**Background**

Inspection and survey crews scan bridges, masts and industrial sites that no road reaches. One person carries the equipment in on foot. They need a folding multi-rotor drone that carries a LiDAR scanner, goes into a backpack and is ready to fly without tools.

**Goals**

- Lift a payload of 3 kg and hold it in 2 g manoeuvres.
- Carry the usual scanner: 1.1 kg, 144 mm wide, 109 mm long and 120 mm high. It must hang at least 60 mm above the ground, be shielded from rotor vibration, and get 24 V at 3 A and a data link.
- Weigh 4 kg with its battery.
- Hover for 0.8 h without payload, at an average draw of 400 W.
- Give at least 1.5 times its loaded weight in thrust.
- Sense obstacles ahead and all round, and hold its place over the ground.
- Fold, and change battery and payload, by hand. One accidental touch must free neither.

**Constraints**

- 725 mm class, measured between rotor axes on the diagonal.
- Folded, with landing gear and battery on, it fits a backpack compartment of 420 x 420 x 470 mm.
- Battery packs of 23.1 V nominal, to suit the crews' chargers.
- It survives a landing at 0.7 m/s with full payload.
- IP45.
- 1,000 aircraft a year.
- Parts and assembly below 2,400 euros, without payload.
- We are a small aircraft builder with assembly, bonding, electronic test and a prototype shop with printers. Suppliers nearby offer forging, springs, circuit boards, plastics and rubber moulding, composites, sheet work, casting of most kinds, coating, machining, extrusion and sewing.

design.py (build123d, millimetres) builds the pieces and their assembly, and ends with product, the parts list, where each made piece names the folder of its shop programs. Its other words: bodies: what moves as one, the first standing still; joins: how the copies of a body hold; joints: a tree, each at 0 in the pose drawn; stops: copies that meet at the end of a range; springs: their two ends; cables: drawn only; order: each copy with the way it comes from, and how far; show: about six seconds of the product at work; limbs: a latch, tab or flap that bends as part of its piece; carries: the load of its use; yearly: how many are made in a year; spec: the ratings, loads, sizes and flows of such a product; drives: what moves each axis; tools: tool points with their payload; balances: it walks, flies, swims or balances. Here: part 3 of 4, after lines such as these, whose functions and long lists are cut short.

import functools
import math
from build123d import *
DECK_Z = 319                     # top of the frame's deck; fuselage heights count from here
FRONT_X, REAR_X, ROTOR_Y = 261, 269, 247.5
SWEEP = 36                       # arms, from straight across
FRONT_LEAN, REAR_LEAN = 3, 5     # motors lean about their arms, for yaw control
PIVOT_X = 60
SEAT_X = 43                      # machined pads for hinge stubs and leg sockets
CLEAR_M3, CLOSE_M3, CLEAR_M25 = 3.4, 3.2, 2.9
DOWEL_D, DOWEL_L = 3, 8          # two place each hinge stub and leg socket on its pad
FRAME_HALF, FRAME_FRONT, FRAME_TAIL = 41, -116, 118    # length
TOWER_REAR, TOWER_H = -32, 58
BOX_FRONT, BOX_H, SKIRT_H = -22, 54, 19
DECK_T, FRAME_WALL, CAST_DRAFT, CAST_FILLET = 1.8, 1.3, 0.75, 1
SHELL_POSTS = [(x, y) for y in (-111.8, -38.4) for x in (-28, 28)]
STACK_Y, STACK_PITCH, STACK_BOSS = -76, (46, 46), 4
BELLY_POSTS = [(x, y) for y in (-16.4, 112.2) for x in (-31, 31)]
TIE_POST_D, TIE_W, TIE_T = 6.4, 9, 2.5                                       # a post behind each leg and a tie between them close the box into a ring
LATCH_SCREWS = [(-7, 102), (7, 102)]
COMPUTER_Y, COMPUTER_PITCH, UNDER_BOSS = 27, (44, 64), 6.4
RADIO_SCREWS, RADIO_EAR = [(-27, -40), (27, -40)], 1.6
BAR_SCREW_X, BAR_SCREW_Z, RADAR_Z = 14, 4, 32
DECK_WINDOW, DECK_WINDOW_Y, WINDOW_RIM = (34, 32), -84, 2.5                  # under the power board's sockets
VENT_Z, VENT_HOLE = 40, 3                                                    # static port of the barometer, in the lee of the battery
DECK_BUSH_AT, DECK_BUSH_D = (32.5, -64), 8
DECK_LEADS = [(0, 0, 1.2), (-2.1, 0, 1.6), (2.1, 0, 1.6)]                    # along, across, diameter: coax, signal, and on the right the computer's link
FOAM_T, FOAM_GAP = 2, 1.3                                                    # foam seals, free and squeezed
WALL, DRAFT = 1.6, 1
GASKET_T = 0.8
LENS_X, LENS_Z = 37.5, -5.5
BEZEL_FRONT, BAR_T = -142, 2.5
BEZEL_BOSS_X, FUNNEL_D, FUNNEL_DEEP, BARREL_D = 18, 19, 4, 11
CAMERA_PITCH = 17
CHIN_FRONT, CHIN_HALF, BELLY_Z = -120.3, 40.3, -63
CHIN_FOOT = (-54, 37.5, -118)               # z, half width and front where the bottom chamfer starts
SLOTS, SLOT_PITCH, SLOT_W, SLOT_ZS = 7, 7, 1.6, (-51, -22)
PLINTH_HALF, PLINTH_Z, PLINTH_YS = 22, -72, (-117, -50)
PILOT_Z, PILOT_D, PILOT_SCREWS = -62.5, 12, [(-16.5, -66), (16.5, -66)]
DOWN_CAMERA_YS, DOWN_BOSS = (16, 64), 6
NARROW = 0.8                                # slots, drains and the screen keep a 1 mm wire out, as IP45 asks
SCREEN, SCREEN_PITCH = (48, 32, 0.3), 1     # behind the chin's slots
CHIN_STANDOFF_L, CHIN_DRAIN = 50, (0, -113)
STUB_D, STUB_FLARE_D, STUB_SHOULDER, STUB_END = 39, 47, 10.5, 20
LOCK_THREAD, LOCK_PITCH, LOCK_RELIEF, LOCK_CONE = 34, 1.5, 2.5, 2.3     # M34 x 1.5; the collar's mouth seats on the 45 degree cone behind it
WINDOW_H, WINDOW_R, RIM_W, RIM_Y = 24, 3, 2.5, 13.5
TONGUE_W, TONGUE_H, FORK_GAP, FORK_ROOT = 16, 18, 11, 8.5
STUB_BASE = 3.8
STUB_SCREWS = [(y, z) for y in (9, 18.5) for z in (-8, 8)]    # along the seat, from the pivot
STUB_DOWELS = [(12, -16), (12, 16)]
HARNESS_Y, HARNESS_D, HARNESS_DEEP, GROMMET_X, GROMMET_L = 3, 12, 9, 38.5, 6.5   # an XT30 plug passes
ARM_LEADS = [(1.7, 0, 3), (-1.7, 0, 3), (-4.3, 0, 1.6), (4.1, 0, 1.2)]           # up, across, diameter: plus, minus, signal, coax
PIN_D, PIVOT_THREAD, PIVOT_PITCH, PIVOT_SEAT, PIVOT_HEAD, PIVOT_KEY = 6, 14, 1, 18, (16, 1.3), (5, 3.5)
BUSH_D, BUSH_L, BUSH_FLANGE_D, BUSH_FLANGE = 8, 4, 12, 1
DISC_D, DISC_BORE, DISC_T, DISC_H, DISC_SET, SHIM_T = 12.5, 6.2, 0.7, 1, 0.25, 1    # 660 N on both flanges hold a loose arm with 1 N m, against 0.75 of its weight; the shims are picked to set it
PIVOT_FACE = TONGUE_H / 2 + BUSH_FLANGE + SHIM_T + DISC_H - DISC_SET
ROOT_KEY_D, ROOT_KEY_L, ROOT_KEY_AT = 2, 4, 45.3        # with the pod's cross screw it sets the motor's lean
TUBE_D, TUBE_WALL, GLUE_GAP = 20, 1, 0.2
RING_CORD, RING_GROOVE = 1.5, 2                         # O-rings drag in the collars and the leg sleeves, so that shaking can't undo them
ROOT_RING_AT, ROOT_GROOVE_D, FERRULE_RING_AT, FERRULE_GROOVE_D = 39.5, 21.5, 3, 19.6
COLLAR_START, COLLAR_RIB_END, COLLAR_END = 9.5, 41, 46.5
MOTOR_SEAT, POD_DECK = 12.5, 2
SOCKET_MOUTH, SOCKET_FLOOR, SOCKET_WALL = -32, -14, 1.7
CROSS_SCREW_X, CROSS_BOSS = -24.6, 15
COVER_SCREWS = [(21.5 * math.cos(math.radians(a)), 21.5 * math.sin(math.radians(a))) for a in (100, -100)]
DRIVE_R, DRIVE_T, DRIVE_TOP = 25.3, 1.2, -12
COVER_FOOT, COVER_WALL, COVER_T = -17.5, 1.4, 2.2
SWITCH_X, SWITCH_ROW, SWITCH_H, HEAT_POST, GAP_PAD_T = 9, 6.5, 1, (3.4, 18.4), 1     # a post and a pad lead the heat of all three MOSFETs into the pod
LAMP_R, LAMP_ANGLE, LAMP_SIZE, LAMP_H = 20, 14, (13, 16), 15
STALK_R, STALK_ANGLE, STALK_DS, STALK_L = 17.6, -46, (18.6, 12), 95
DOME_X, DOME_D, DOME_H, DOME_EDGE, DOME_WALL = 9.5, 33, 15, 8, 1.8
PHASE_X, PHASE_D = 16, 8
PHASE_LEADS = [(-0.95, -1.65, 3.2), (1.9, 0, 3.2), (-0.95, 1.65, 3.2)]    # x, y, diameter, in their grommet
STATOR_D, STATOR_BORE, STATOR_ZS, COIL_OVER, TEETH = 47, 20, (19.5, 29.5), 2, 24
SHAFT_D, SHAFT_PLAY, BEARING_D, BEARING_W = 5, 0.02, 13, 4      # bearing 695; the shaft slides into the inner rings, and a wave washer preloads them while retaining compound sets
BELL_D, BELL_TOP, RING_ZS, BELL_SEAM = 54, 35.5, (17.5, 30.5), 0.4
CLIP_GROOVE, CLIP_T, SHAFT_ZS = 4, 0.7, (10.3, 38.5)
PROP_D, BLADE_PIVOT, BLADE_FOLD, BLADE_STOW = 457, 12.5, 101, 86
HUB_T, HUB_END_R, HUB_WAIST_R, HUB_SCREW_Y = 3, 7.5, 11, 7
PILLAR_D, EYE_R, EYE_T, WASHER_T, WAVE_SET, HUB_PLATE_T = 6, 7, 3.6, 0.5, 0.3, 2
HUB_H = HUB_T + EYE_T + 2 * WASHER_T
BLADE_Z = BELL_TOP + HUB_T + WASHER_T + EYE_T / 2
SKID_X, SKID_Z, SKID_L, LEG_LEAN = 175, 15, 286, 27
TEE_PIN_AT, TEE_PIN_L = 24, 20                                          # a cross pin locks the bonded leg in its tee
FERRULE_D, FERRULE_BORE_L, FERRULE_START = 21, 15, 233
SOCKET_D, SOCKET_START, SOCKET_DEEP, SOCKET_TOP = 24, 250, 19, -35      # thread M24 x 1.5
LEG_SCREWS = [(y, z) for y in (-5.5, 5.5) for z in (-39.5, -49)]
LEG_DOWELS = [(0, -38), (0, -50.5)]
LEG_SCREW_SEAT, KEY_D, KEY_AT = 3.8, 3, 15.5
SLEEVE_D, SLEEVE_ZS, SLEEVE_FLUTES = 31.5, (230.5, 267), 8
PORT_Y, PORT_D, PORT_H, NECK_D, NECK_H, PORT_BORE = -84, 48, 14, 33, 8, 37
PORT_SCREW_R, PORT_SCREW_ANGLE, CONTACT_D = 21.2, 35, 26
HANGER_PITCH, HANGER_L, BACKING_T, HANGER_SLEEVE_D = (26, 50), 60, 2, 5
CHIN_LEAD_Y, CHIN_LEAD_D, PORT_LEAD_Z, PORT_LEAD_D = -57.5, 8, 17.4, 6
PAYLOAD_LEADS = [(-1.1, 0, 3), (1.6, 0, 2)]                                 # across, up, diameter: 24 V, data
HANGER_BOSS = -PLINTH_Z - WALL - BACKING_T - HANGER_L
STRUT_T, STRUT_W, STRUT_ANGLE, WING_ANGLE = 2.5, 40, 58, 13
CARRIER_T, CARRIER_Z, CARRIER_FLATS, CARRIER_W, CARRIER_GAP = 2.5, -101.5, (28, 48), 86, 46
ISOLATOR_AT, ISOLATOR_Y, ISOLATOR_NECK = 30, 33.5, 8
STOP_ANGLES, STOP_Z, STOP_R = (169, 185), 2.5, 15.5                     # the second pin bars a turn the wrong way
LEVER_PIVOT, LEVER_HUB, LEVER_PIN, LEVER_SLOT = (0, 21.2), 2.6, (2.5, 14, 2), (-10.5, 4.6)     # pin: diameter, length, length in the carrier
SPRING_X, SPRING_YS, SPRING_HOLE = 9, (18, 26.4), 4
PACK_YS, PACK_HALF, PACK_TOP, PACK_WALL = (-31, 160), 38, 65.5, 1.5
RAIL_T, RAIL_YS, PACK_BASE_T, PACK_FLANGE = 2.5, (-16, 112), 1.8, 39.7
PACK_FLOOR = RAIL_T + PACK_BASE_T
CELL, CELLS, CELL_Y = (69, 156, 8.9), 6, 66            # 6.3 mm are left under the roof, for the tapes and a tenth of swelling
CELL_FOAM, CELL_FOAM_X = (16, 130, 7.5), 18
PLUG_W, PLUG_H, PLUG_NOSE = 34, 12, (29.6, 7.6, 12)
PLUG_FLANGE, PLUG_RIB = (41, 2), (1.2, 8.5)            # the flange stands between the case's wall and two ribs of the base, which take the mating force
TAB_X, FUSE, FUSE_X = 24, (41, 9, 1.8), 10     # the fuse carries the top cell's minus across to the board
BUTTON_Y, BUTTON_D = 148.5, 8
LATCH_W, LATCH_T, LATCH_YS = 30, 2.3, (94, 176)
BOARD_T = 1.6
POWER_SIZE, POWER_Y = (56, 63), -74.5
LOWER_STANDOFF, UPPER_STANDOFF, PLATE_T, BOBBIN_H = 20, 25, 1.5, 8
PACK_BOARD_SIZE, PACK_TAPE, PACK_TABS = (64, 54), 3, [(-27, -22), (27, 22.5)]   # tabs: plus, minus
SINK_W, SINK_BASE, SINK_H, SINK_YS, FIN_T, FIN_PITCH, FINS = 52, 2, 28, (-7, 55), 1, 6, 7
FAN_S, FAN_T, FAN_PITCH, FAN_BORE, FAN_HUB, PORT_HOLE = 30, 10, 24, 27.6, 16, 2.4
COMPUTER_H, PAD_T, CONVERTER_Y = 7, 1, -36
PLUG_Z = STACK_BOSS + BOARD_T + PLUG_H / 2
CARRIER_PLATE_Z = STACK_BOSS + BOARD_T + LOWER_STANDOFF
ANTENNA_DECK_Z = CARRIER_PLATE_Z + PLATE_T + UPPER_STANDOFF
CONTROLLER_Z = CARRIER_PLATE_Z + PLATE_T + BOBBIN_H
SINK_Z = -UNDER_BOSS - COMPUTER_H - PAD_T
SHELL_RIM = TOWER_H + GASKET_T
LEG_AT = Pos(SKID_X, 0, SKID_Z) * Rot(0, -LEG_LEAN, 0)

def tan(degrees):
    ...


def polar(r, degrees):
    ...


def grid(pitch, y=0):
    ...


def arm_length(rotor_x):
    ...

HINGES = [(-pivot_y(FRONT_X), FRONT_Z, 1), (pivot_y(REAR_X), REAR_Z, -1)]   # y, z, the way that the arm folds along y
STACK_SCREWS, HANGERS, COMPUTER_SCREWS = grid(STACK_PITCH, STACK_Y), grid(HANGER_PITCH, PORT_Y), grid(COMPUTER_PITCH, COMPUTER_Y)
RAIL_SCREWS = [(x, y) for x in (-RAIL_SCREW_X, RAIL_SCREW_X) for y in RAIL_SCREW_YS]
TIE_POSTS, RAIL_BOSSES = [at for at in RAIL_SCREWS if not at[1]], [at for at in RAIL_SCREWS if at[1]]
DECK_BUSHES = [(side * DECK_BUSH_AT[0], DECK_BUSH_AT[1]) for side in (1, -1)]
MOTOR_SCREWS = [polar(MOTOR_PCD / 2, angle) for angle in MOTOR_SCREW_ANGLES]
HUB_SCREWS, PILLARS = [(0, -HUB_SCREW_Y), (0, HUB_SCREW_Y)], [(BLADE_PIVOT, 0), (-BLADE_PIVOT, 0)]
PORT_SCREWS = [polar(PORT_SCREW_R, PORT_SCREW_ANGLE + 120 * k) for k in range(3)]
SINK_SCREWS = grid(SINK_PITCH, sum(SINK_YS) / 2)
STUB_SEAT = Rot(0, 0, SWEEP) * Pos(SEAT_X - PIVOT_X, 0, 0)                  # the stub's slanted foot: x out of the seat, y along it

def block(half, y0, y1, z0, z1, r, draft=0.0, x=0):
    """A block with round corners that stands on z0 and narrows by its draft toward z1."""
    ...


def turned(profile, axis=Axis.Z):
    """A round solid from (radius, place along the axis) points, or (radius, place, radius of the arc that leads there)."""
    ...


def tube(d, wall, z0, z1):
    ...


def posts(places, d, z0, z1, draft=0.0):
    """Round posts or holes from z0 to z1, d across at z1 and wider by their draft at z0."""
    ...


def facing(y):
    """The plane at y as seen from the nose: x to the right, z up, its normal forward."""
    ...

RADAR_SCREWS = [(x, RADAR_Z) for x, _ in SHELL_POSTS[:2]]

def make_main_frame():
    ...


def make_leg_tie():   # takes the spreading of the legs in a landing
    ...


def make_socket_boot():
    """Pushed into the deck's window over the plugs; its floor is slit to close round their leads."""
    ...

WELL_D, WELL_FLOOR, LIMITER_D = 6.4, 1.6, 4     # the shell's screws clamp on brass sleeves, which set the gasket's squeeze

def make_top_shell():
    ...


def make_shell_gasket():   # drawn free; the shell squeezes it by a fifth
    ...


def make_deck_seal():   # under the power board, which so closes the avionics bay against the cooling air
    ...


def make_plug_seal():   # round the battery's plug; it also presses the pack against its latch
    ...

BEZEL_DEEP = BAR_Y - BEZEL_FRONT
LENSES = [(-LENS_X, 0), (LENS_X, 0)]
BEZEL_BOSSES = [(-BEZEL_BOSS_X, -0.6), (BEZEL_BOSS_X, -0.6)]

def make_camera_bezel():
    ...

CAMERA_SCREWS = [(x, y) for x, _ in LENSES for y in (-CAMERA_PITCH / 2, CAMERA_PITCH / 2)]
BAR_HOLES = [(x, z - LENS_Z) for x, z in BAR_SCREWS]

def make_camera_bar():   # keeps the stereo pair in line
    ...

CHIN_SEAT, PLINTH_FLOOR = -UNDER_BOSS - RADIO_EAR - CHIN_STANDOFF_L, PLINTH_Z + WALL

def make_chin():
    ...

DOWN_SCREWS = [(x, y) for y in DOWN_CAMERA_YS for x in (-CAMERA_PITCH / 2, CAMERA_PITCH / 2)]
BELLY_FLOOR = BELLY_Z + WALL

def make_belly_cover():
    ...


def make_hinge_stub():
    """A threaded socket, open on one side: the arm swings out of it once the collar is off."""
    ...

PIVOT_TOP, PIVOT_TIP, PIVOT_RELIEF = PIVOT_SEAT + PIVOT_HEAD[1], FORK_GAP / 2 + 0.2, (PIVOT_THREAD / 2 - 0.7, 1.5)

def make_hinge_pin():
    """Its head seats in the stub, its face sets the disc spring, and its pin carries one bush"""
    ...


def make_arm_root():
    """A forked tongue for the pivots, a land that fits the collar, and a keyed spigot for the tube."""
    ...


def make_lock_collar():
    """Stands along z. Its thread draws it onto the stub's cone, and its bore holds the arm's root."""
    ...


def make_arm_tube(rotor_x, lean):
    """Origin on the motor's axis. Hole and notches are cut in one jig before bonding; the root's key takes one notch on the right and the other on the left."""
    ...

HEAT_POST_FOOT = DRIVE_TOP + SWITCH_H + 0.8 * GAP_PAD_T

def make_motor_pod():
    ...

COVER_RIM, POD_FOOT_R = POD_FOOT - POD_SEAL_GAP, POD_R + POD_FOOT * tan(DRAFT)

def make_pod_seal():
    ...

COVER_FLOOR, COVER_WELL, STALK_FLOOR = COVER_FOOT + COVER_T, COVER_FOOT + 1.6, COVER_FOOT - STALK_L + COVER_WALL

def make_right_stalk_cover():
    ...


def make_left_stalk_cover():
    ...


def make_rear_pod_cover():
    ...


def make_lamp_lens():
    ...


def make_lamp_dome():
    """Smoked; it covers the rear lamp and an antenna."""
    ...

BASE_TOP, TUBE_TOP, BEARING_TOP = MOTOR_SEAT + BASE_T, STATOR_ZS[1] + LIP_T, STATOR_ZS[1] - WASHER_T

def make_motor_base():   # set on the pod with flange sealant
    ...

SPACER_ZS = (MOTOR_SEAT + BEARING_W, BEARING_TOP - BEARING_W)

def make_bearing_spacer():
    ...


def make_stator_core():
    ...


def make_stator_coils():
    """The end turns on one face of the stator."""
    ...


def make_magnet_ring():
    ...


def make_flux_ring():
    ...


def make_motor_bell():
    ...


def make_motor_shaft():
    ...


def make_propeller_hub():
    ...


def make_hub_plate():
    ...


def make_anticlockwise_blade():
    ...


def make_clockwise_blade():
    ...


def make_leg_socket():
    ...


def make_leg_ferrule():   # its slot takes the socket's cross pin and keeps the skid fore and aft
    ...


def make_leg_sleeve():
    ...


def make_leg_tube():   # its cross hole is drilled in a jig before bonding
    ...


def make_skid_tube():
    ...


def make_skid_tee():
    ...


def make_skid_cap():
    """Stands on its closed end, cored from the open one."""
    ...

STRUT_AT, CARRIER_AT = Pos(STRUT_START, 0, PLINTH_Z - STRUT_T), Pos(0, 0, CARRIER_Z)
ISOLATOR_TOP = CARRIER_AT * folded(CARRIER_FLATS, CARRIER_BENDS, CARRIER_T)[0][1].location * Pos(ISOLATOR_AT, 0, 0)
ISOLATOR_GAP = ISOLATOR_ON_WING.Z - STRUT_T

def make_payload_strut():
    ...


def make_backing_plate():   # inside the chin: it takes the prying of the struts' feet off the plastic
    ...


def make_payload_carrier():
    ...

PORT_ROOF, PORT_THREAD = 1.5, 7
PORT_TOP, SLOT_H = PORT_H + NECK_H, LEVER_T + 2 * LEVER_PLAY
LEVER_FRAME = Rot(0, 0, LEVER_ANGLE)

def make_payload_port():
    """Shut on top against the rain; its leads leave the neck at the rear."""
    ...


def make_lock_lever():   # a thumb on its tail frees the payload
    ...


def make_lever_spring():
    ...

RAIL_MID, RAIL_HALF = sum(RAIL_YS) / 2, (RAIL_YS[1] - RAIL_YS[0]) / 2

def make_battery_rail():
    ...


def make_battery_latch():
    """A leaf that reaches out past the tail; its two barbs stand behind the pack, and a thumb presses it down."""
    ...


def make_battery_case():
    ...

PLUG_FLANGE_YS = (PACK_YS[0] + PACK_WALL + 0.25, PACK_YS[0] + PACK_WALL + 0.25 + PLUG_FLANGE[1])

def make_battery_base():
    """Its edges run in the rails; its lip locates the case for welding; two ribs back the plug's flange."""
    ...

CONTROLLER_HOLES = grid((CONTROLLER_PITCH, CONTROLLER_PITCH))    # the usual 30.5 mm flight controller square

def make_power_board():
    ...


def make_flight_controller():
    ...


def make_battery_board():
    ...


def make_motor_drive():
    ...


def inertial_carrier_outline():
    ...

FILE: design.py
def make_inertial_carrier():
    with BuildPart() as plate:
        extrude(inertial_carrier_outline(), amount=PLATE_T)
    return plate.part


TOP_RADAR_Y, GNSS_Y, COMPASS_Y, RTK_Y = -94, -88.5, -106.5, -60     # antenna and compass stand highest, clear of the sky and far from the currents
TOP_RADAR_SCREWS = [(0, TOP_RADAR_Y - STACK_Y + y) for y in (-12, 12)]


def antenna_deck_outline():
    with BuildSketch() as outline:
        RectangleRounded(STACK_PITCH[0] + 9, STACK_PITCH[1] + 9, 4.5)
        with Locations((0, -3)):
            RectangleRounded(30, 68, 4)
        with Locations((-20, 0), (20, 0)):
            RectangleRounded(7, 26, 3, mode=Mode.SUBTRACT)
        with Locations(grid(STACK_PITCH) + TOP_RADAR_SCREWS):
            Circle(CLOSE_M3 / 2, mode=Mode.SUBTRACT)
    return outline.sketch


def make_antenna_deck():
    with BuildPart() as plate:
        extrude(antenna_deck_outline(), amount=PLATE_T)
    return plate.part


FAN_PORTS = [(x, -(FAN_S - FAN_PITCH) / 2 - 1.5) for x in (-FAN_PITCH / 2, FAN_PITCH / 2)]


def heat_sink_section():
    """Hangs from z = 0: fins, and two screw ports for the fan at the root of a fin."""
    with BuildSketch() as section:
        Rectangle(SINK_W, SINK_BASE, align=(Align.CENTER, Align.MAX))
        with GridLocations(FIN_PITCH, 0, FINS, 1):
            Rectangle(FIN_T, SINK_H, align=(Align.CENTER, Align.MAX))
        with Locations([(x, 0) for x, _ in FAN_PORTS]):
            Rectangle(5.2, 7.4, align=(Align.CENTER, Align.MAX))
        with Locations(FAN_PORTS):
            Circle(PORT_HOLE / 2, mode=Mode.SUBTRACT)
    return section.sketch


def make_heat_sink():
    with BuildPart() as sink:
        extrude(facing(SINK_YS[1]) * heat_sink_section(), amount=SINK_YS[1] - SINK_YS[0])
        add(posts(SINK_SCREWS, CLEAR_M25, -SINK_BASE, 0), mode=Mode.SUBTRACT)
    return sink.part


# ================================================================ bought parts
def socket_screw(d, length, head, key, key_deep):
    """head: the head's (radius, z) points from its rim to its crown."""
    with BuildPart() as screw:
        add(turned([(0, -length), (d / 2 - 0.3, -length), (d / 2, 0.3 - length), (d / 2, head[0][1]), *head[head[0][0] == d / 2:], (0, head[-1][1])]))
        with BuildSketch(Plane.XY.offset(head[-1][1])):
            RegularPolygon(key / 2, 6, major_radius=False)
        extrude(amount=-key_deep, mode=Mode.SUBTRACT)
    return screw.part


def make_cap_screw(d, length):   # ISO 4762
    r = {2: 1.9, 3: 2.75}[d]
    return socket_screw(d, length, [(r, 0), (r, 0.9 * d), (r - 0.08 * d, d)], {2: 1.5, 3: 2.5}[d], 0.55 * d)


def make_button_screw(d, length):   # ISO 7380
    r, k = {2.5: (2.35, 1.4), 3: (2.85, 1.65)}[d]
    return socket_screw(d, length, [(r, 0), (r, 0.15 * k), (0.9 * r, 0.42 * k), (0.7 * r, 0.75 * k), (0.45 * r, k)], {2.5: 1.5, 3: 2}[d], 0.6 * k)


def make_countersunk_screw(length):   # ISO 10642 M3
    return socket_screw(3, length, [(1.5, -1.86), (3.36, 0)], 2, 1.1)


def make_set_screw():   # ISO 4026 M3 x 6
    return socket_screw(3, 6, [(1.5, -0.2), (1.3, 0)], 1.5, 2.3)


def make_tapping_screw(d, length):
    r, k = {2.2: (2.1, 1.8), 2.9: (2.75, 2.4)}[d]
    with BuildPart() as screw:
        add(turned([(0, -length), (0.1 * d, -length), (d / 2, 0.8 * d - length), (d / 2, 0), (r, 0), (r, 0.55 * k), (0.66 * r, k), (0, k)]))
        with Locations((0, 0, k)):
            Box(r, 0.25 * d, k, mode=Mode.SUBTRACT)
            Box(0.25 * d, r, k, mode=Mode.SUBTRACT)
    return screw.part


def hexagon(length, bore_deep):
    with BuildPart() as part:
        with BuildSketch():
            RegularPolygon(2.75, 6, major_radius=False)
        extrude(amount=length)
        add(posts([(0, 0)], 3, length - bore_deep, length), mode=Mode.SUBTRACT)
    return part.part


def make_nut():
    return hexagon(2.4, 2.4)


def make_standoff(length):
    with BuildPart() as part:
        add(hexagon(length, 8))
        add(turned([(0, -6), (1.2, -6), (1.5, -5.7), (1.5, 0), (0, 0)]))
    return part.part


def make_dowel(d, length):
    c = d / 10
    return turned([(0, 0), (d / 2 - c, 0), (d / 2, c), (d / 2, length - c), (d / 2 - c, length), (0, length)])


def make_washer(bore, d, thick):
    return tube(d, (d - bore) / 2, 0, thick)


def make_wave_washer(bore, d, strip):
    """Bowed WAVE_SET higher than the gap that it is squeezed into."""
    low, high = -WAVE_SET / 2, WASHER_T + WAVE_SET / 2 - strip
    with BuildPart() as washer:
        with BuildSketch(Plane.XZ):
            with BuildLine():
                for up in (0, strip):
                    ThreePointArc((-d / 2 - 0.1, low + up), (0, high + up), (d / 2 + 0.1, low + up))
                for x in (-d / 2 - 0.1, d / 2 + 0.1):
                    Line((x, low), (x, low + strip))
            make_face()
        extrude(amount=d, both=True)
        add(tube(d, (d - bore) / 2, -1, 2), mode=Mode.INTERSECT)
    return washer.part


def make_disc_spring():   # DIN 2093 A 12.5
    return turned([(DISC_D / 2, 0), (DISC_D / 2, DISC_T), (DISC_BORE / 2, DISC_H), (DISC_BORE / 2, DISC_H - DISC_T)])


def make_o_ring(groove_d):
    """Stretched onto its groove's floor."""
    with BuildPart() as ring:
        Torus((groove_d + RING_CORD) / 2, RING_CORD / 2)
    return ring.part


def make_sealing_bush(hole, leads, length=5, flange=1.2):
    """Slit, to close round its leads; it is drawn as much over the hole as it is squeezed."""
    r = hole / 2
    with BuildPart() as bush:
        add(turned([(0, -0.6), (r + flange, -0.6), (r + flange, 0), (r + 0.4, 0), (r + 0.4, length - 1), (r - 0.2, length), (0, length)]))
        for x, y, d in leads:
            add(posts([(x, y)], d, -1, length), mode=Mode.SUBTRACT)
    return bush.part


def make_air_screen():
    width, height, thick = SCREEN
    with BuildPart() as screen:
        with BuildSketch():
            RectangleRounded(width, height, 2)
            with GridLocations(0, SCREEN_PITCH, 1, round((height - 3) / SCREEN_PITCH)):
                Rectangle(width - 3, NARROW, mode=Mode.SUBTRACT)
        extrude(amount=thick)
    return screen.part


def make_vent_membrane():
    return posts([(0, 0)], 10, 0, 0.3)[0]


def make_pivot_bush():
    return turned([(PIN_D / 2 + 0.01, BUSH_FLANGE), (BUSH_FLANGE_D / 2, BUSH_FLANGE), (BUSH_FLANGE_D / 2, 0), (BUSH_D / 2, 0), (BUSH_D / 2, BUSH_FLANGE - BUSH_L), (PIN_D / 2 + 0.01, BUSH_FLANGE - BUSH_L)])


def make_bearing_inner():
    return tube(7.6, (7.6 - SHAFT_D) / 2, 0, BEARING_W)


def make_bearing_outer():
    return turned([(4, 0.3), (5.3, 0.3), (5.3, 0), (BEARING_D / 2, 0), (BEARING_D / 2, BEARING_W), (5.3, BEARING_W), (5.3, BEARING_W - 0.3), (4, BEARING_W - 0.3)])


def make_shaft_clip():   # DIN 6799, groove 4
    with BuildPart() as clip:
        with BuildSketch():
            Circle(4.5)
            Circle(CLIP_GROOVE / 2, mode=Mode.SUBTRACT)
            Polygon((0, 1.67), (1.2, 1.67), (5, 3), (5, -3), (1.2, -1.67), (0, -1.67), align=None, mode=Mode.SUBTRACT)
        extrude(amount=CLIP_T)
    return clip.part


def camera(barrel):
    with BuildPart() as part:
        with BuildSketch():
            SlotOverall(CAMERA_PITCH + 4.6, 12, rotation=90)
            with Locations((0, CAMERA_PITCH / 2), (0, -CAMERA_PITCH / 2)):
                Circle(1.15, mode=Mode.SUBTRACT)
        extrude(amount=2)
        add(turned([(0, 2), (BARREL_D / 2, 2), (BARREL_D / 2, barrel), (4, barrel), (3.4, barrel - 0.9), (2, barrel - 0.4), (0, barrel - 0.25)]))
    return part.part


def make_forward_camera():
    return camera(BEZEL_DEEP - FUNNEL_DEEP)


def make_down_camera():
    return camera(DOWN_BOSS + WALL + 1.6)


PILOT_Y, PILOT_EAR = CHIN_FOOT[2] - 0.2, 2.2
PILOT_EARS = [(x, z - PILOT_Z) for x, z in PILOT_SCREWS]
PILOT_SEAT = PILOT_Y - PLINTH_YS[0] + 0.3 - (CHIN_FOOT[0] - 1 - PILOT_SCREWS[0][1] - 3) * tan(DRAFT)     # its ears reach back to the plinth


def make_pilot_camera():
    with BuildPart() as part:
        with BuildSketch(Plane.XY.offset(PILOT_SEAT)):
            with Locations((0, PILOT_EARS[0][1])):
                SlotCenterToCenter(2 * PILOT_EARS[1][0], 6)
            with Locations(PILOT_EARS):
                Circle(1.2, mode=Mode.SUBTRACT)
        extrude(amount=PILOT_EAR)
        add(turned([(0, -16), (PILOT_D / 2, -16), (PILOT_D / 2, 0), (9.5, 0), (9.5, 1.6), (8.5, 2.6), (0, 2.6)]))
        add(turned([(0, 2.6), (5, 2.6), (3.4, 0.8), (0, 1.2)]), mode=Mode.SUBTRACT)
    return part.part


def module(size, ears, r=3):
    """A cased unit on a thin foot that holds its screw holes."""
    with BuildPart() as part:
        add(block(size[0] / 2, -size[1] / 2, size[1] / 2, 0, size[2], r))
        if ears:
            with BuildSketch():
                SlotCenterToCenter(ears, 8)
                with Locations((-ears / 2, 0), (ears / 2, 0)):
                    Circle(1.6, mode=Mode.SUBTRACT)
            extrude(amount=1.6)
    return part.part


def make_forward_radar():
    return module((46, 42, 9), 2 * RADAR_SCREWS[1][0])


TOP_RADAR = (25, 36, 31)


def make_top_radar():
    with BuildPart() as radar:
        add(module(TOP_RADAR, 0, 6))
        add(posts([(x, y + STACK_Y - TOP_RADAR_Y) for x, y in TOP_RADAR_SCREWS], 3, 0, 6), mode=Mode.SUBTRACT)
    return radar.part


def make_satellite_antenna():
    return module((25, 25, 6), 0)


def make_compass():
    return module((12, 9, 3), 0, 1)


def make_rtk_receiver():
    return module((26, 30, 5), 0, 1)


def make_radio():
    return module((40, 26, 7), 2 * RADIO_SCREWS[1][0], 1.5)


def make_payload_converter():
    return module((44, 20, 10), 0, 1.5)


def make_link_antenna():
    return make_dowel(8, 70)


def make_traffic_antenna():
    return module((10, 12, 4), 0, 1)


def make_vision_computer():
    """Hangs from z = 0: a carrier board, the module, and four posts for its heat sink."""
    middle = sum(SINK_YS) / 2
    with BuildPart() as computer:
        add(block(27, COMPUTER_Y - 37, COMPUTER_Y + 45, 0, -BOARD_T, 3))
        add(block(26, middle - 24, middle + 24, 0, -COMPUTER_H, 2))
        add(posts(SINK_SCREWS, 5, 0, -COMPUTER_H - PAD_T))
        add(posts(COMPUTER_SCREWS, 3.2, 0, -BOARD_T) + posts(SINK_SCREWS, 2.5, -1, -COMPUTER_H - PAD_T), mode=Mode.SUBTRACT)
    return computer.part


def make_gap_pad():
    return module((*HEAT_POST, GAP_PAD_T), 0, 0.5)


def make_thermal_pad():
    return module((34, 34, PAD_T + 0.15), 0, 1)


FAN_STRUT = 1.8


def make_fan_frame():
    with BuildPart() as frame:
        add(block(FAN_S / 2, -FAN_S / 2, FAN_S / 2, 0, FAN_T, 2.5))
        add(posts([(0, 0)], FAN_BORE, 0, FAN_T) + posts(grid((FAN_PITCH, FAN_PITCH)), 3.2, 0, FAN_T), mode=Mode.SUBTRACT)
        with BuildSketch():
            Circle(FAN_HUB / 2)
            with PolarLocations((FAN_HUB + FAN_BORE) / 4, 3, 90):
                Rectangle((FAN_BORE - FAN_HUB) / 2 + 1.5, 3)
        extrude(amount=FAN_STRUT)
    return frame.part

def make_fan_rotor():
    low, high = FAN_STRUT + 0.3, FAN_T - 0.5
    with BuildPart() as rotor:
        add(posts([(0, 0)], FAN_HUB, low, high))
        with PolarLocations(10, 7):
            with Locations(Location((0, 0, (low + high) / 2), (42, 0, 0))):
                Box(5.6, 7.6, 0.7)
    return rotor.part


def make_soft_mount():
    with BuildPart() as mount:
        add(turned([(0, -5), (1.5, -5), (1.5, 0), (4, 0), (4, 1.5), (3.3, 4), (4, 6.5), (4, BOBBIN_H), (1.5, BOBBIN_H), (1.5, BOBBIN_H - 5), (0, BOBBIN_H - 5)]))
    return mount.part


def make_isolator():
    """z = 0 is the underside of the carrier's wing."""
    neck, low = ISOLATOR_NECK / 2, -ISOLATOR_GAP
    return turned([(2, low - STRUT_T - 3), (4.2, low - STRUT_T - 3), (5.5, low - STRUT_T - 1.5), (5.5, low - STRUT_T), (neck, low - STRUT_T), (neck, low), (6, low), (7, low / 2), (6, 0), (neck, 0),
                   (neck, CARRIER_T), (5.2, CARRIER_T), (5.6, CARRIER_T + 3), (4.8, CARRIER_T + 6.5), (3.2, CARRIER_T + 8.5), (2, CARRIER_T + 8.5)])


def make_contact_block():
    with BuildPart() as contacts:
        add(posts([(0, 0)], CONTACT_D, 0, -9))
        add(posts([polar(8, 36 * k) for k in range(10)], 1.8, -9, -13))
    return contacts.part


SOCKET_YS = (-56, -35.5)
PACK_BOARD_Y, PACK_BOARD_Z = CELL_Y - CELL[1] / 2 - PACK_TAPE, PLUG_Z - PLUG_H / 2 + PACK_BOARD_SIZE[1] / 2


def make_battery_socket():
    with BuildPart() as socket:
        add(block(PLUG_W / 2, *SOCKET_YS, -PLUG_H / 2, PLUG_H / 2, 1))
        add(block(PLUG_NOSE[0] / 2 + 0.15, PACK_YS[0] - PLUG_NOSE[2] - 1.5, 0, -PLUG_NOSE[1] / 2 - 0.15, PLUG_NOSE[1] / 2 + 0.15, 0), mode=Mode.SUBTRACT)
    return socket.part


def make_battery_plug():
    with BuildPart() as plug:
        add(block(PLUG_W / 2, PACK_YS[0], PACK_BOARD_Y - BOARD_T, -PLUG_H / 2, PLUG_H / 2, 0))
        add(block(PLUG_FLANGE[0] / 2, *PLUG_FLANGE_YS, -PLUG_H / 2, PLUG_H / 2, 0))
        add(block(PLUG_NOSE[0] / 2, PACK_YS[0] - PLUG_NOSE[2], PACK_YS[0], -PLUG_NOSE[1] / 2, PLUG_NOSE[1] / 2, 0))
        chamfer(plug.faces().sort_by(Axis.Y)[0].edges(), 0.8)
    return plug.part


def make_cell():
    return module(CELL, 0, 2)


def make_cell_foam():
    return module(CELL_FOAM, 0, 1)


BOARD_PAD = (40, 43, PACK_TAPE)    # it also covers the plug's pins


def make_board_pad():
    return module(BOARD_PAD, 0, 1)


def make_pack_fuse():
    return module(FUSE, 0, 1)


def make_power_button():
    return turned([(0, -12), (BUTTON_D / 2, -12), (BUTTON_D / 2, 0), (5.5, 0), (5, 1), (3, 1), (3, 0.6), (0, 0.8)])


# ================================================================ where everything stands
BODY = Pos(0, 0, DECK_Z)
UNDER = Rot(180, 0, 0)
FORWARD = Rot(90, 0, 0)
SIDES, BOTH_WAYS = [Location(), Rot(0, 0, 180)], [UNDER, Location()]


class Arm:
    """turn: 1 if it folds anticlockwise seen from above; its propeller then runs clockwise. hub: where the hub points; lag: how far its blades hang off line."""

    def __init__(self, name, heading, turn, hub, lag=0):
        self.name, self.turn, self.front = name, turn, heading < 0
        self.side = 1 if abs(heading) < 90 else -1
        self.rotor_x, lean = (FRONT_X, FRONT_LEAN) if self.front else (REAR_X, REAR_LEAN)
        self.y, self.z, self.way = HINGES[not self.front]
        self.root = BODY * Pos(self.side * PIVOT_X, self.y, self.z) * Rot(0, 0, heading)
        self.stub = self.root * Rot(90 - 90 * turn, 0, 0)
        self.pod = self.root * Pos(arm_length(self.rotor_x), 0, 0) * Rot(-turn * lean, 0, 0)
        self.hub_angle, self.lags = hub - heading, (lag, -lag)
        self.rotor = self.pod * Rot(0, 0, self.hub_angle)
        self.hub = self.rotor * Pos(0, 0, BELL_TOP)
        self.blades = [self.rotor * Rot(0, 0, 180 * k) * Pos(BLADE_PIVOT, 0, BLADE_Z) * Rot(0, 0, self.lags[k]) for k in (0, 1)]
        self.lamp = self.pod * (Rot(0, 0, turn * LAMP_ANGLE) * Pos(LAMP_R, 0, COVER_FOOT) if self.front else Pos(DOME_X, 0, COVER_FOOT))
        self.parked = (90 - self.hub_angle) % 180                                           # the hub across the arm
        inboard = 1 if (90 - self.hub_angle) % 360 < 180 else -1
        self.stowed = {f"{name} blade {k + 1}": inboard * way * BLADE_STOW - self.lags[k] for k, way in enumerate((1, -1))}
        self.stalk = polar(STALK_R, turn * STALK_ANGLE)
        self.collar_slide = round(arm_length(self.rotor_x) + SOCKET_MOUTH - COLLAR_END, 1)   # the pod keeps the loose collar on its arm


ARMS = [Arm("front right", -SWEEP, 1, 48.5, 4.5), Arm("front left", SWEEP - 180, -1, -60.5, -1.5), Arm("rear left", 180 - SWEEP, 1, 40), Arm("rear right", SWEEP, -1, 121.5)]
FRONT_ARMS, REAR_ARMS = ARMS[:2], ARMS[2:]
LEGS = [side * LEG_AT for side in SIDES]
PORT = BODY * Pos(0, PORT_Y, 0)
LOCK = PORT * CARRIER_AT * Pos(0, 0, CARRIER_T)
LEVER = LOCK * LEVER_FRAME
LEVER_SPRING = LEVER * Pos(SPRING_X, SPRING_YS[0], SLOT_H / 2) * Rot(-90, 0, 0)
REAR_WALL = BODY * Pos(0, TOWER_REAR, 0) * Rot(CAST_DRAFT, 0, 0)
CHIN_LEAN = math.degrees(math.atan2(CHIN_FOOT[2] - CHIN_FRONT, -SKIRT_H - CHIN_FOOT[0] - 0.4 * WALL))
PILOT = BODY * Pos(0, PILOT_Y, PILOT_Z) * FORWARD
POD_INLET = SOCKET_FLOOR + SOCKET_WALL
BAR = BODY * Pos(0, FRAME_FRONT, LENS_Z) * FORWARD
BEZEL = BAR * Pos(0, 0, BAR_T)
STACK = BODY * Pos(0, STACK_Y, 0)
FAN = BODY * Pos(0, SINK_YS[0], SINK_Z + FAN_PORTS[0][1] - FAN_PITCH / 2) * FORWARD
DOWN_TOP, RADAR_TOP = BELLY_FLOOR + DOWN_BOSS + 2, ANTENNA_DECK_Z + PLATE_T + TOP_RADAR[2]

if __name__ == "__main__":
    stub, root, collar, pod, lens, dome = make_hinge_stub(), make_arm_root(), make_lock_collar(), make_motor_pod(), make_lamp_lens(), make_lamp_dome()
    front_tube, rear_tube, rear_cover, drive = make_arm_tube(FRONT_X, FRONT_LEAN), make_arm_tube(REAR_X, REAR_LEAN), make_rear_pod_cover(), make_motor_drive()
    base, spacer, core, coils, clip = make_motor_base(), make_bearing_spacer(), make_stator_core(), make_stator_coils(), make_shaft_clip()
    bell, ring, magnets, shaft, inner, outer = make_motor_bell(), make_flux_ring(), make_magnet_ring(), make_motor_shaft(), make_bearing_inner(), make_bearing_outer()
    hub, hub_plate, clockwise, anticlockwise = make_propeller_hub(), make_hub_plate(), make_clockwise_blade(), make_anticlockwise_blade()
    socket, ferrule, sleeve, leg, tee, skid, cap = make_leg_socket(), make_leg_ferrule(), make_leg_sleeve(), make_leg_tube(), make_skid_tee(), make_skid_tube(), make_skid_cap()
    strut, isolator, rail, cell, soft_mount = make_payload_strut(), make_isolator(), make_battery_rail(), make_cell(), make_soft_mount()
    forward_camera, down_camera, link, traffic, cell_foam, pod_seal = make_forward_camera(), make_down_camera(), make_link_antenna(), make_traffic_antenna(), make_cell_foam(), make_pod_seal()
    pin, key, bush, nut, dowel, root_key = make_hinge_pin(), make_dowel(KEY_D, 22), make_pivot_bush(), make_nut(), make_dowel(DOWEL_D, DOWEL_L), make_dowel(ROOT_KEY_D, ROOT_KEY_L)
    disc, shim, blade_spring, blade_washer = make_disc_spring(), make_washer(PIN_D + 0.1, BUSH_FLANGE_D, SHIM_T), make_wave_washer(6.4, 12, 0.2), make_washer(6.2, 12, WASHER_T)
    grommet, limiter, gap_pad = make_sealing_bush(HARNESS_D, ARM_LEADS, GROMMET_L), make_washer(3.1, LIMITER_D, GASKET_T + WELL_FLOOR), make_gap_pad()
    collar_ring, sleeve_ring, phase_grommet = make_o_ring(ROOT_GROOVE_D), make_o_ring(FERRULE_GROOVE_D), make_sealing_bush(PHASE_D, PHASE_LEADS, POD_DECK + 1, 0.8)
    lower, upper, hanger, chin_standoff = make_standoff(LOWER_STANDOFF), make_standoff(UPPER_STANDOFF), make_standoff(HANGER_L), make_standoff(CHIN_STANDOFF_L)
    hanger_sleeve, bearing_spring, tee_pin = make_washer(CLEAR_M3, HANGER_SLEEVE_D, WALL), make_wave_washer(SHAFT_D + 0.1, 7.4, 0.12), make_dowel(KEY_D, TEE_PIN_L)
    m3x6, m3x8, m3x14, m25x8 = make_button_screw(3, 6), make_button_screw(3, 8), make_button_screw(3, 14), make_button_screw(2.5, 8)
    cap_m3x8, m3x12, m2x4, sunk, set_screw = make_cap_screw(3, 8), make_cap_screw(3, 12), make_cap_screw(2, 4), make_countersunk_screw(8), make_set_screw()
    small_tapper, bezel_tapper, long_tapper = make_tapping_screw(2.2, 6.5), make_tapping_screw(2.2, 9.5), make_tapping_screw(2.9, 16)

    assembly = Compound(children=[
        BODY * make_main_frame(),  # Main frame-1
        BODY * make_top_shell(),  # Top shell-1
        BODY * Pos(0, 0, TOWER_H) * make_shell_gasket(),  # Shell gasket-1
        *[BODY * Pos(x, y, TOWER_H) * limiter for x, y in SHELL_POSTS],  # Shell sleeve
        BODY * Pos(0, DECK_WINDOW_Y, STACK_BOSS - FOAM_GAP) * make_deck_seal(),  # Deck seal-1
        REAR_WALL * Pos(0, 0, PLUG_Z) * Rot(-90, 0, 0) * make_plug_seal(),  # Plug seal-1
        REAR_WALL * Pos(0, 0, VENT_Z) * Rot(-90, 0, 0) * make_vent_membrane(),  # Vent membrane-1
        BODY * make_socket_boot(),  # Socket boot-1
        BODY * Pos(0, 0, -BOX_H) * UNDER * make_leg_tie(),  # Leg tie-1
        *[BODY * Pos(x, y, 0.04 - BOX_H - TIE_T) * UNDER * sunk for x, y in TIE_POSTS],  # Tie screw
        BODY * Pos(*DECK_BUSHES[0]) * Rot(0, 0, 90) * UNDER * make_sealing_bush(DECK_BUSH_D, DECK_LEADS),  # Right deck grommet-1
        BODY * Pos(*DECK_BUSHES[1]) * Rot(0, 0, 90) * UNDER * make_sealing_bush(DECK_BUSH_D, DECK_LEADS[:2]),  # Left deck grommet-1
        *[BODY * Pos(x, y, SHELL_RIM + WELL_FLOOR) * m3x8 for x, y in SHELL_POSTS],  # Shell screw
        BODY * make_chin(),  # Chin-1
        *[BODY * Pos(x, y, CHIN_SEAT - WELL_FLOOR) * UNDER * m3x8 for x, y in RADIO_SCREWS],  # Chin screw
        BODY * Pos(0, CHIN_FRONT + WALL, -SKIRT_H) * Rot(CHIN_LEAN, 0, 0) * Pos(0, 0, SKIRT_H + sum(SLOT_ZS) / 2) * Rot(-90, 0, 0) * make_air_screen(),  # Air screen-1
        BODY * Pos(0, CHIN_LEAD_Y, PLINTH_FLOOR) * UNDER * make_sealing_bush(CHIN_LEAD_D, PAYLOAD_LEADS, 3),  # Chin grommet-1
        *[BODY * Pos(x, y, PLINTH_Z) * hanger_sleeve for x, y in HANGERS],  # Chin sleeve
        BODY * make_belly_cover(),  # Belly cover-1
        *[BODY * Pos(x, y, -BOX_H - WELL_FLOOR) * UNDER * m3x8 for x, y in BELLY_POSTS],  # Belly screw
        BAR * make_camera_bar(),  # Camera bar-1
        *[BEZEL * Pos(x, y) * m3x8 for x, y in BAR_HOLES],  # Bar screw
        BEZEL * make_camera_bezel(),  # Camera bezel-1
        *[BAR * Pos(x, y) * UNDER * bezel_tapper for x, y in BEZEL_BOSSES],  # Bezel screw
        *[BEZEL * Pos(x, y) * forward_camera for x, y in LENSES],  # Forward camera
        *[BEZEL * Pos(x, y, 2) * m2x4 for x, y in CAMERA_SCREWS],  # Camera screw
        *[BODY * Pos(0, y, DOWN_TOP) * UNDER * Rot(0, 0, 90) * down_camera for y in DOWN_CAMERA_YS],  # Down camera
        *[BODY * Pos(x, y, DOWN_TOP) * small_tapper for x, y in DOWN_SCREWS],  # Down camera screw
        PILOT * make_pilot_camera(),  # Pilot camera-1
        *[PILOT * Pos(x, y, PILOT_SEAT + PILOT_EAR) * small_tapper for x, y in PILOT_EARS],  # Pilot camera screw
        BODY * Pos(0, CONVERTER_Y, BELLY_FLOOR) * make_payload_converter(),  # Payload converter-1
        BODY * Pos(0, FRAME_FRONT, RADAR_Z) * FORWARD * make_forward_radar(),  # Forward radar-1
        *[BODY * Pos(x, FRAME_FRONT - 1.6, z) * FORWARD * m3x6 for x, z in RADAR_SCREWS],  # Radar screw
        BODY * Pos(0, POWER_Y, STACK_BOSS) * make_power_board(),  # Power board-1
        BODY * Pos(0, 0, PLUG_Z) * make_battery_socket(),  # Battery socket-1
        *[BODY * Pos(x, y, STACK_BOSS + BOARD_T) * lower for x, y in STACK_SCREWS],  # Lower standoff
        STACK * Pos(0, 0, CARRIER_PLATE_Z) * make_inertial_carrier(),  # Inertial carrier-1
        *[STACK * Pos(x, y, CARRIER_PLATE_Z + PLATE_T) * soft_mount for x, y in CONTROLLER_HOLES],  # Soft mount
        *[STACK * Pos(x, y, CARRIER_PLATE_Z) * UNDER * nut for x, y in CONTROLLER_HOLES],  # Mount nut
        STACK * Pos(0, 0, CONTROLLER_Z) * make_flight_controller(),  # Flight controller-1
        *[STACK * Pos(x, y, CONTROLLER_Z + BOARD_T) * m3x6 for x, y in CONTROLLER_HOLES],  # Controller screw
        *[BODY * Pos(x, y, CARRIER_PLATE_Z + PLATE_T) * upper for x, y in STACK_SCREWS],  # Upper standoff
        STACK * Pos(0, 0, ANTENNA_DECK_Z) * make_antenna_deck(),  # Antenna deck-1
        *[BODY * Pos(x, y, ANTENNA_DECK_Z + PLATE_T) * m3x6 for x, y in STACK_SCREWS],  # Deck screw
        BODY * Pos(0, TOP_RADAR_Y, ANTENNA_DECK_Z + PLATE_T) * make_top_radar(),  # Top radar-1
        *[STACK * Pos(x, y, ANTENNA_DECK_Z) * UNDER * m3x6 for x, y in TOP_RADAR_SCREWS],  # Top radar screw
        BODY * Pos(0, GNSS_Y, RADAR_TOP) * make_satellite_antenna(),  # Satellite antenna-1
        BODY * Pos(0, COMPASS_Y, RADAR_TOP) * make_compass(),  # Compass-1
        BODY * Pos(0, RTK_Y, ANTENNA_DECK_Z) * UNDER * make_rtk_receiver(),  # RTK receiver-1
        BODY * Pos(0, RADIO_SCREWS[0][1], -UNDER_BOSS) * UNDER * make_radio(),  # Radio-1
        *[BODY * Pos(x, y, -UNDER_BOSS - RADIO_EAR) * UNDER * chin_standoff for x, y in RADIO_SCREWS],  # Chin standoff
        BODY * Pos(0, 0, -UNDER_BOSS) * make_vision_computer(),  # Vision computer-1
        *[BODY * Pos(x, y, -UNDER_BOSS - BOARD_T) * UNDER * m3x6 for x, y in COMPUTER_SCREWS],  # Computer screw
        BODY * Pos(0, sum(SINK_YS) / 2, SINK_Z) * make_thermal_pad(),  # Thermal pad-1
        BODY * Pos(0, 0, SINK_Z) * make_heat_sink(),  # Heat sink-1
        *[BODY * Pos(x, y, SINK_Z - SINK_BASE) * UNDER * m25x8 for x, y in SINK_SCREWS],  # Sink screw
        FAN * make_fan_frame(),  # Fan frame-1
        FAN * make_fan_rotor(),  # Fan rotor-1
        *[FAN * Pos(x, FAN_PITCH / 2, FAN_T) * long_tapper for x, _ in FAN_PORTS],  # Fan screw
        *[BODY * Pos(0, RAIL_MID, 0) * side * rail for side in SIDES],  # Battery rail
        *[BODY * Pos(x, y, RAIL_T - 0.04) * sunk for x, y in RAIL_SCREWS],  # Rail screw
        BODY * make_battery_latch(),  # Battery latch-1
        *[BODY * Pos(x, y, LATCH_T - 0.04) * sunk for x, y in LATCH_SCREWS],  # Latch screw
        BODY * make_battery_base(),  # Battery base-1
        BODY * make_battery_case(),  # Battery case-1
        *[BODY * Pos(0, CELL_Y, PACK_FLOOR + k * CELL[2]) * cell for k in range(CELLS)],  # Cell
        *[BODY * Pos(x, CELL_Y, PACK_FLOOR + CELLS * CELL[2]) * cell_foam for x in (-CELL_FOAM_X, CELL_FOAM_X)],  # Cell foam
        BODY * Pos(0, PACK_BOARD_Y + PACK_TAPE, PACK_BOARD_Z + (BOARD_PAD[1] - PACK_BOARD_SIZE[1]) / 2) * FORWARD * make_board_pad(),  # Board pad-1
        BODY * Pos(0, PACK_BOARD_Y, PACK_BOARD_Z) * FORWARD * make_battery_board(),  # Battery board-1
        BODY * Pos(FUSE_X, PACK_BOARD_Y + FUSE[2], PACK_BOARD_Z + PACK_TABS[1][1]) * FORWARD * make_pack_fuse(),  # Pack fuse-1
        BODY * Pos(0, 0, PLUG_Z) * make_battery_plug(),  # Battery plug-1
        BODY * Pos(0, BUTTON_Y, PACK_TOP) * make_power_button(),  # Power button-1
        *[BODY * Pos(x, y, -HANGER_BOSS) * UNDER * hanger for x, y in HANGERS],  # Payload standoff
        PORT * Pos(0, 0, PLINTH_FLOOR) * make_backing_plate(),  # Backing plate-1
        *[PORT * side * STRUT_AT * strut for side in SIDES],  # Payload strut
        *[BODY * Pos(x, y, PLINTH_Z - STRUT_T) * UNDER * m3x12 for x, y in HANGERS],  # Strut screw
        *[PORT * side * ISOLATOR_TOP * Pos(0, y) * isolator for side in SIDES for y in (-ISOLATOR_Y, ISOLATOR_Y)],  # Isolator
        PORT * CARRIER_AT * make_payload_carrier(),  # Payload carrier-1
        LOCK * make_payload_port(),  # Payload port-1
        *[PORT * CARRIER_AT * Pos(x, y) * UNDER * m25x8 for x, y in PORT_SCREWS],  # Port screw
        LOCK * Pos(0, 0, PORT_TOP - PORT_ROOF) * make_contact_block(),  # Contact block-1
        LOCK * Pos(0, NECK_D / 2, PORT_LEAD_Z) * FORWARD * make_sealing_bush(PORT_LEAD_D, PAYLOAD_LEADS, 4, 0.4),  # Port grommet-1
        *[LOCK * Rot(0, 0, angle) * Pos(STOP_R, 0, STOP_Z) * Rot(0, 90, 0) * dowel for angle in STOP_ANGLES],  # Stop pin
        LEVER * make_lock_lever(),  # Lock lever-1
        LEVER * Pos(*LEVER_PIVOT, -LEVER_PIN[2]) * make_dowel(*LEVER_PIN[:2]),  # Lever pin-1
        LEVER_SPRING * make_lever_spring(),  # Lever spring-1
        *[BODY * side * Pos(SEAT_X - DOWEL_L / 2, y, z) * Rot(0, 90, 0) * dowel for side in SIDES for y, z in LEG_DOWELS],  # Leg dowel
        *[at * Pos(0, 0, SOCKET_START) * socket for at in LEGS],  # Leg socket
        *[at * Pos(0, 11, SOCKET_START + KEY_AT) * FORWARD * key for at in LEGS],  # Leg key pin
        *[BODY * side * Pos(SEAT_X + LEG_SCREW_SEAT, y, z) * Rot(0, 90, 0) * cap_m3x8 for side in SIDES for y, z in LEG_SCREWS],  # Leg screw
        *[at * Pos(0, 0, FERRULE_START) * ferrule for at in LEGS],  # Leg ferrule
        *[at * Pos(0, 0, FERRULE_START + FERRULE_RING_AT) * sleeve_ring for at in LEGS],  # Sleeve O-ring
        *[at * Pos(0, 0, SLEEVE_ZS[0]) * sleeve for at in LEGS],  # Leg sleeve
        *[at * leg for at in LEGS],  # Leg tube
        *[at * tee for at in LEGS],  # Skid tee
        *[at * Pos(-TEE_PIN_L / 2, 0, TEE_PIN_AT) * Rot(0, 90, 0) * tee_pin for at in LEGS],  # Tee pin
        *[at * FORWARD * skid for at in LEGS],  # Skid tube
        *[at * Pos(0, end * SKID_L / 2, 0) * Rot(end * 90, 0, 0) * cap for at in LEGS for end in (-1, 1)],  # Skid cap
        *[a.stub * stub for a in FRONT_ARMS],  # Front hinge stub
        *[a.stub * stub for a in REAR_ARMS],  # Rear hinge stub
        *[a.stub * STUB_SEAT * Pos(STUB_BASE, y, z) * Rot(0, 90, 0) * cap_m3x8 for a in ARMS for y, z in STUB_SCREWS],  # Stub screw
        *[BODY * Pos(a.side * GROMMET_X, a.y + a.way * HARNESS_Y, a.z) * Rot(0, a.side * 90, 0) * Rot(0, 0, 90 + a.side * 90) * grommet for a in ARMS],  # Harness grommet
        *[a.stub * STUB_SEAT * Pos(-DOWEL_L / 2, y, z) * Rot(0, 90, 0) * dowel for a in ARMS for y, z in STUB_DOWELS],  # Stub dowel
        *[a.root * way * pin for a in ARMS for way in BOTH_WAYS],  # Hinge pin
        *[a.root * way * Pos(0, 0, TONGUE_H / 2) * bush for a in ARMS for way in BOTH_WAYS],  # Pivot bush
        *[a.root * way * Pos(0, 0, TONGUE_H / 2 + BUSH_FLANGE) * shim for a in ARMS for way in BOTH_WAYS],  # Hinge shim
        *[a.root * way * Pos(0, 0, PIVOT_FACE) * UNDER * disc for a in ARMS for way in BOTH_WAYS],  # Hinge disc spring
        *[a.root * Rot(0, 90, 0) * Pos(0, 0, ROOT_RING_AT) * collar_ring for a in ARMS],  # Collar O-ring
        *[a.stub * root for a in ARMS],  # Arm root
        *[a.stub * Pos(ROOT_KEY_AT, 0, TUBE_D / 2 - ROOT_KEY_L) * root_key for a in ARMS],  # Root key
        *[a.root * Rot(0, 90, 0) * collar for a in ARMS],  # Lock collar
        *[a.pod * front_tube for a in FRONT_ARMS],  # Front arm tube
        *[a.pod * rear_tube for a in REAR_ARMS],  # Rear arm tube
        *[a.pod * pod for a in ARMS],  # Motor pod
        *[a.pod * Pos(CROSS_SCREW_X, 0, CROSS_BOSS) * set_screw for a in ARMS],  # Cross screw
        *[a.pod * Pos(POD_INLET, 0, 0) * Rot(0, -90, 0) * Rot(0, 0, -90) * grommet for a in ARMS],  # Pod grommet
        *[a.pod * Pos(0, 0, COVER_RIM) * pod_seal for a in ARMS],  # Pod seal
        *[a.pod * Pos(0, 0, DRIVE_TOP - DRIVE_T) * drive for a in ARMS],  # Motor drive
        *[a.pod * Pos(SWITCH_X, 0, HEAT_POST_FOOT - GAP_PAD_T) * gap_pad for a in ARMS],  # Drive gap pad
        ARMS[0].pod * make_right_stalk_cover(),  # Right stalk cover-1
        ARMS[1].pod * make_left_stalk_cover(),  # Left stalk cover-1
        *[a.pod * rear_cover for a in REAR_ARMS],  # Rear pod cover
        *[a.pod * Pos(x, y, COVER_WELL) * UNDER * m25x8 for a in ARMS for x, y in COVER_SCREWS],  # Cover screw
        *[a.lamp * lens for a in FRONT_ARMS],  # Front lamp lens
        *[a.lamp * dome for a in REAR_ARMS],  # Rear lamp lens
        *[a.pod * Pos(*a.stalk, STALK_FLOOR) * link for a in FRONT_ARMS],  # Link antenna
        *[a.lamp * Pos(0, 0, DOME_WALL - DOME_H) * traffic for a in REAR_ARMS],  # Traffic antenna
        *[a.pod * base for a in ARMS],  # Motor base
        *[a.pod * Pos(PHASE_X, 0, MOTOR_SEAT - POD_DECK) * phase_grommet for a in ARMS],  # Phase grommet
        *[a.pod * Pos(x, y, MOTOR_SEAT - POD_DECK) * UNDER * m3x6 for a in ARMS for x, y in MOTOR_SCREWS],  # Motor screw
        *[a.pod * Pos(0, 0, z) * outer for a in ARMS for z in (MOTOR_SEAT, SPACER_ZS[1])],  # Bearing outer ring
        *[a.pod * Pos(0, 0, z) * inner for a in ARMS for z in (MOTOR_SEAT, SPACER_ZS[1])],  # Bearing inner ring
        *[a.pod * spacer for a in ARMS],  # Bearing spacer
        *[a.rotor * Pos(0, 0, BEARING_TOP) * bearing_spring for a in ARMS],  # Bearing wave washer
        *[a.pod * core for a in ARMS],  # Stator core
        *[a.pod * Pos(0, 0, z) * way * coils for a in ARMS for z, way in zip(STATOR_ZS, BOTH_WAYS)],  # Stator coils
        *[a.rotor * bell for a in ARMS],  # Motor bell
        *[a.rotor * ring for a in ARMS],  # Flux ring
        *[a.rotor * magnets for a in ARMS],  # Magnet ring
        *[a.rotor * shaft for a in ARMS],  # Motor shaft

        *[a.rotor * Pos(0, 0, MOTOR_SEAT - CLIP_T) * clip for a in ARMS],  # Shaft clip
        *[a.hub * hub for a in ARMS],  # Propeller hub
        *[a.hub * Pos(0, 0, HUB_H) * hub_plate for a in ARMS],  # Hub plate
        *[a.hub * Pos(x, y, HUB_H + HUB_PLATE_T) * m3x14 for a in ARMS for x, y in HUB_SCREWS],  # Hub screw
        *[a.hub * Pos(x, y, HUB_H + HUB_PLATE_T) * m3x8 for a in ARMS for x, y in PILLARS],  # Blade screw
        *[a.hub * Pos(x, y, HUB_T) * blade_washer for a in ARMS for x, y in PILLARS],  # Blade washer
        *[a.hub * Pos(x, y, HUB_H - WASHER_T) * blade_spring for a in ARMS for x, y in PILLARS],  # Blade wave washer
        *[at * clockwise for a in ARMS if a.turn > 0 for at in a.blades],  # Clockwise blade
        *[at * anticlockwise for a in ARMS if a.turn < 0 for at in a.blades],  # Anticlockwise blade
    ])


# ================================================================ the product
def point(at, x=0, y=0, z=0):
    return [round(v, 3) for v in (at * Pos(x, y, z)).position]


def toward(at, x=0, y=0, z=1):
    return [round(v, 6) for v in (at * Pos(x, y, z)).position - at.position]


def copies(name, count, group=0):
    """The names of the group-th set of count copies."""
    return [f"{name}-{group * count + k + 1}" for k in range(count)]


def made(material, finish, folder, **more):
    return {"folder": folder, "material": material, "finish": finish, **more}


def unit(name, material, finish, grams, **more):
    return {"bought": name, "material": material, "finish": finish, "grams": grams, **more}


def thread(male, d, pitch, start, end):
    return {"male": male, "d": d, "pitch": pitch, "from": list(start), "to": list(end)}


def tapped(places, d, z0, z1):
    return [thread(False, d, {2: 0.4, 2.5: 0.45, 3: 0.5}[d], (x, y, z0), (x, y, z1)) for x, y in places]


def standoff(length, grams):
    return unit(f"male-female hexagon standoff M3 x {length} + 6, aluminium", "aluminium 6061-T6", "aluminium", grams, threads=[thread(True, 3, 0.5, (0, 0, 0), (0, 0, -6)), *tapped([(0, 0)], 3, length, length - 8)])


GREY, BLACK, DARK, ANODISED = "#8b8c8f plastic", "#1c1c1f plastic", "#2a2a2d plastic", "#18181a anodised"
ALU, STRONG_ALU, SHEET_ALU, CAST = "aluminium 6061-T6", "aluminium 7075-T6", "aluminium 5052-H32", "aluminium A380"
STUB_THREAD = [thread(True, LOCK_THREAD, LOCK_PITCH, (STUB_END, 0, 0), (STUB_SHOULDER + LOCK_RELIEF, 0, 0)),
               *(thread(False, PIVOT_THREAD, PIVOT_PITCH, (0, 0, way * PIVOT_SEAT), (0, 0, way * WINDOW_H / 2)) for way in (1, -1))]
STATOR, FAN_UNIT = "wound stator 47 x 10, bore 20, 24 slots, for a brushless outrunner motor, 330 KV, 650 W", "axial fan 30 x 30 x 10, IP55, 12 V, 7 m3/h"
CONNECTOR, ARM_GROMMET = "blade battery connector, 100 A with data pins", "slit sealing grommet for a 12 mm hole, four leads"
SCREWS = {   # those in metal go in with thread locker, as do the nuts, standoffs and hinge pins; it also seals the frame's through holes
    "ISO7380 M3x6": ["Radar screw", "Controller screw", "Deck screw", "Top radar screw", "Computer screw", "Motor screw"],
    "ISO7380 M3x8": ["Shell screw", "Chin screw", "Belly screw", "Bar screw", "Blade screw"], "ISO7380 M3x14": ["Hub screw"], "ISO7380 M2.5x8": ["Sink screw", "Port screw", "Cover screw"],
    "ISO4762 M3x8": ["Leg screw", "Stub screw"], "ISO4762 M3x12": ["Strut screw"], "ISO4762 M2x4": ["Camera screw"], "ISO10642 M3x8": ["Rail screw", "Latch screw", "Tie screw"], "ISO4026 M3x6": ["Cross screw"],
    "TAPPING 2.2x6.5": ["Down camera screw", "Pilot camera screw"], "TAPPING 2.2x9.5": ["Bezel screw"], "TAPPING 2.9x16": ["Fan screw"]}

PIECES = {
    "Main frame": made(CAST, "#56575c paint", "main_frame"),
    "Top shell": made("PC-ABS", GREY, "top_shell"),
    "Shell gasket": made("silicone", "black rubber", "shell_gasket"),
    "Deck seal": made("foam", "black rubber", "deck_seal"),
    "Plug seal": made("foam", "black rubber", "plug_seal"),
    "Pod seal": made("foam", "black rubber", "pod_seal"),
    "Socket boot": made("silicone", "black rubber", "socket_boot"),
    "Leg tie": made(SHEET_ALU, "aluminium", "leg_tie"),
    "Camera bezel": made("PC-ABS", "#77787b plastic", "camera_bezel"),
    "Camera bar": made(SHEET_ALU, ANODISED, "camera_bar"),
    "Chin": made("PC-ABS", DARK, "chin"),
    "Belly cover": made("PC-ABS", DARK, "belly_cover"),
    "Front hinge stub": made(ALU, "#77787b anodised", "hinge_stub", threads=STUB_THREAD),
    "Rear hinge stub": made(ALU, "#45464b anodised", "hinge_stub", threads=STUB_THREAD),
    "Arm root": made(STRONG_ALU, "#2a2a2d anodised", "arm_root"),
    "Hinge pin": made(STRONG_ALU, "#56575c anodised", "hinge_pin", threads=[thread(True, PIVOT_THREAD, PIVOT_PITCH, (0, 0, PIVOT_FACE), (0, 0, PIVOT_SEAT - PIVOT_RELIEF[1]))]),
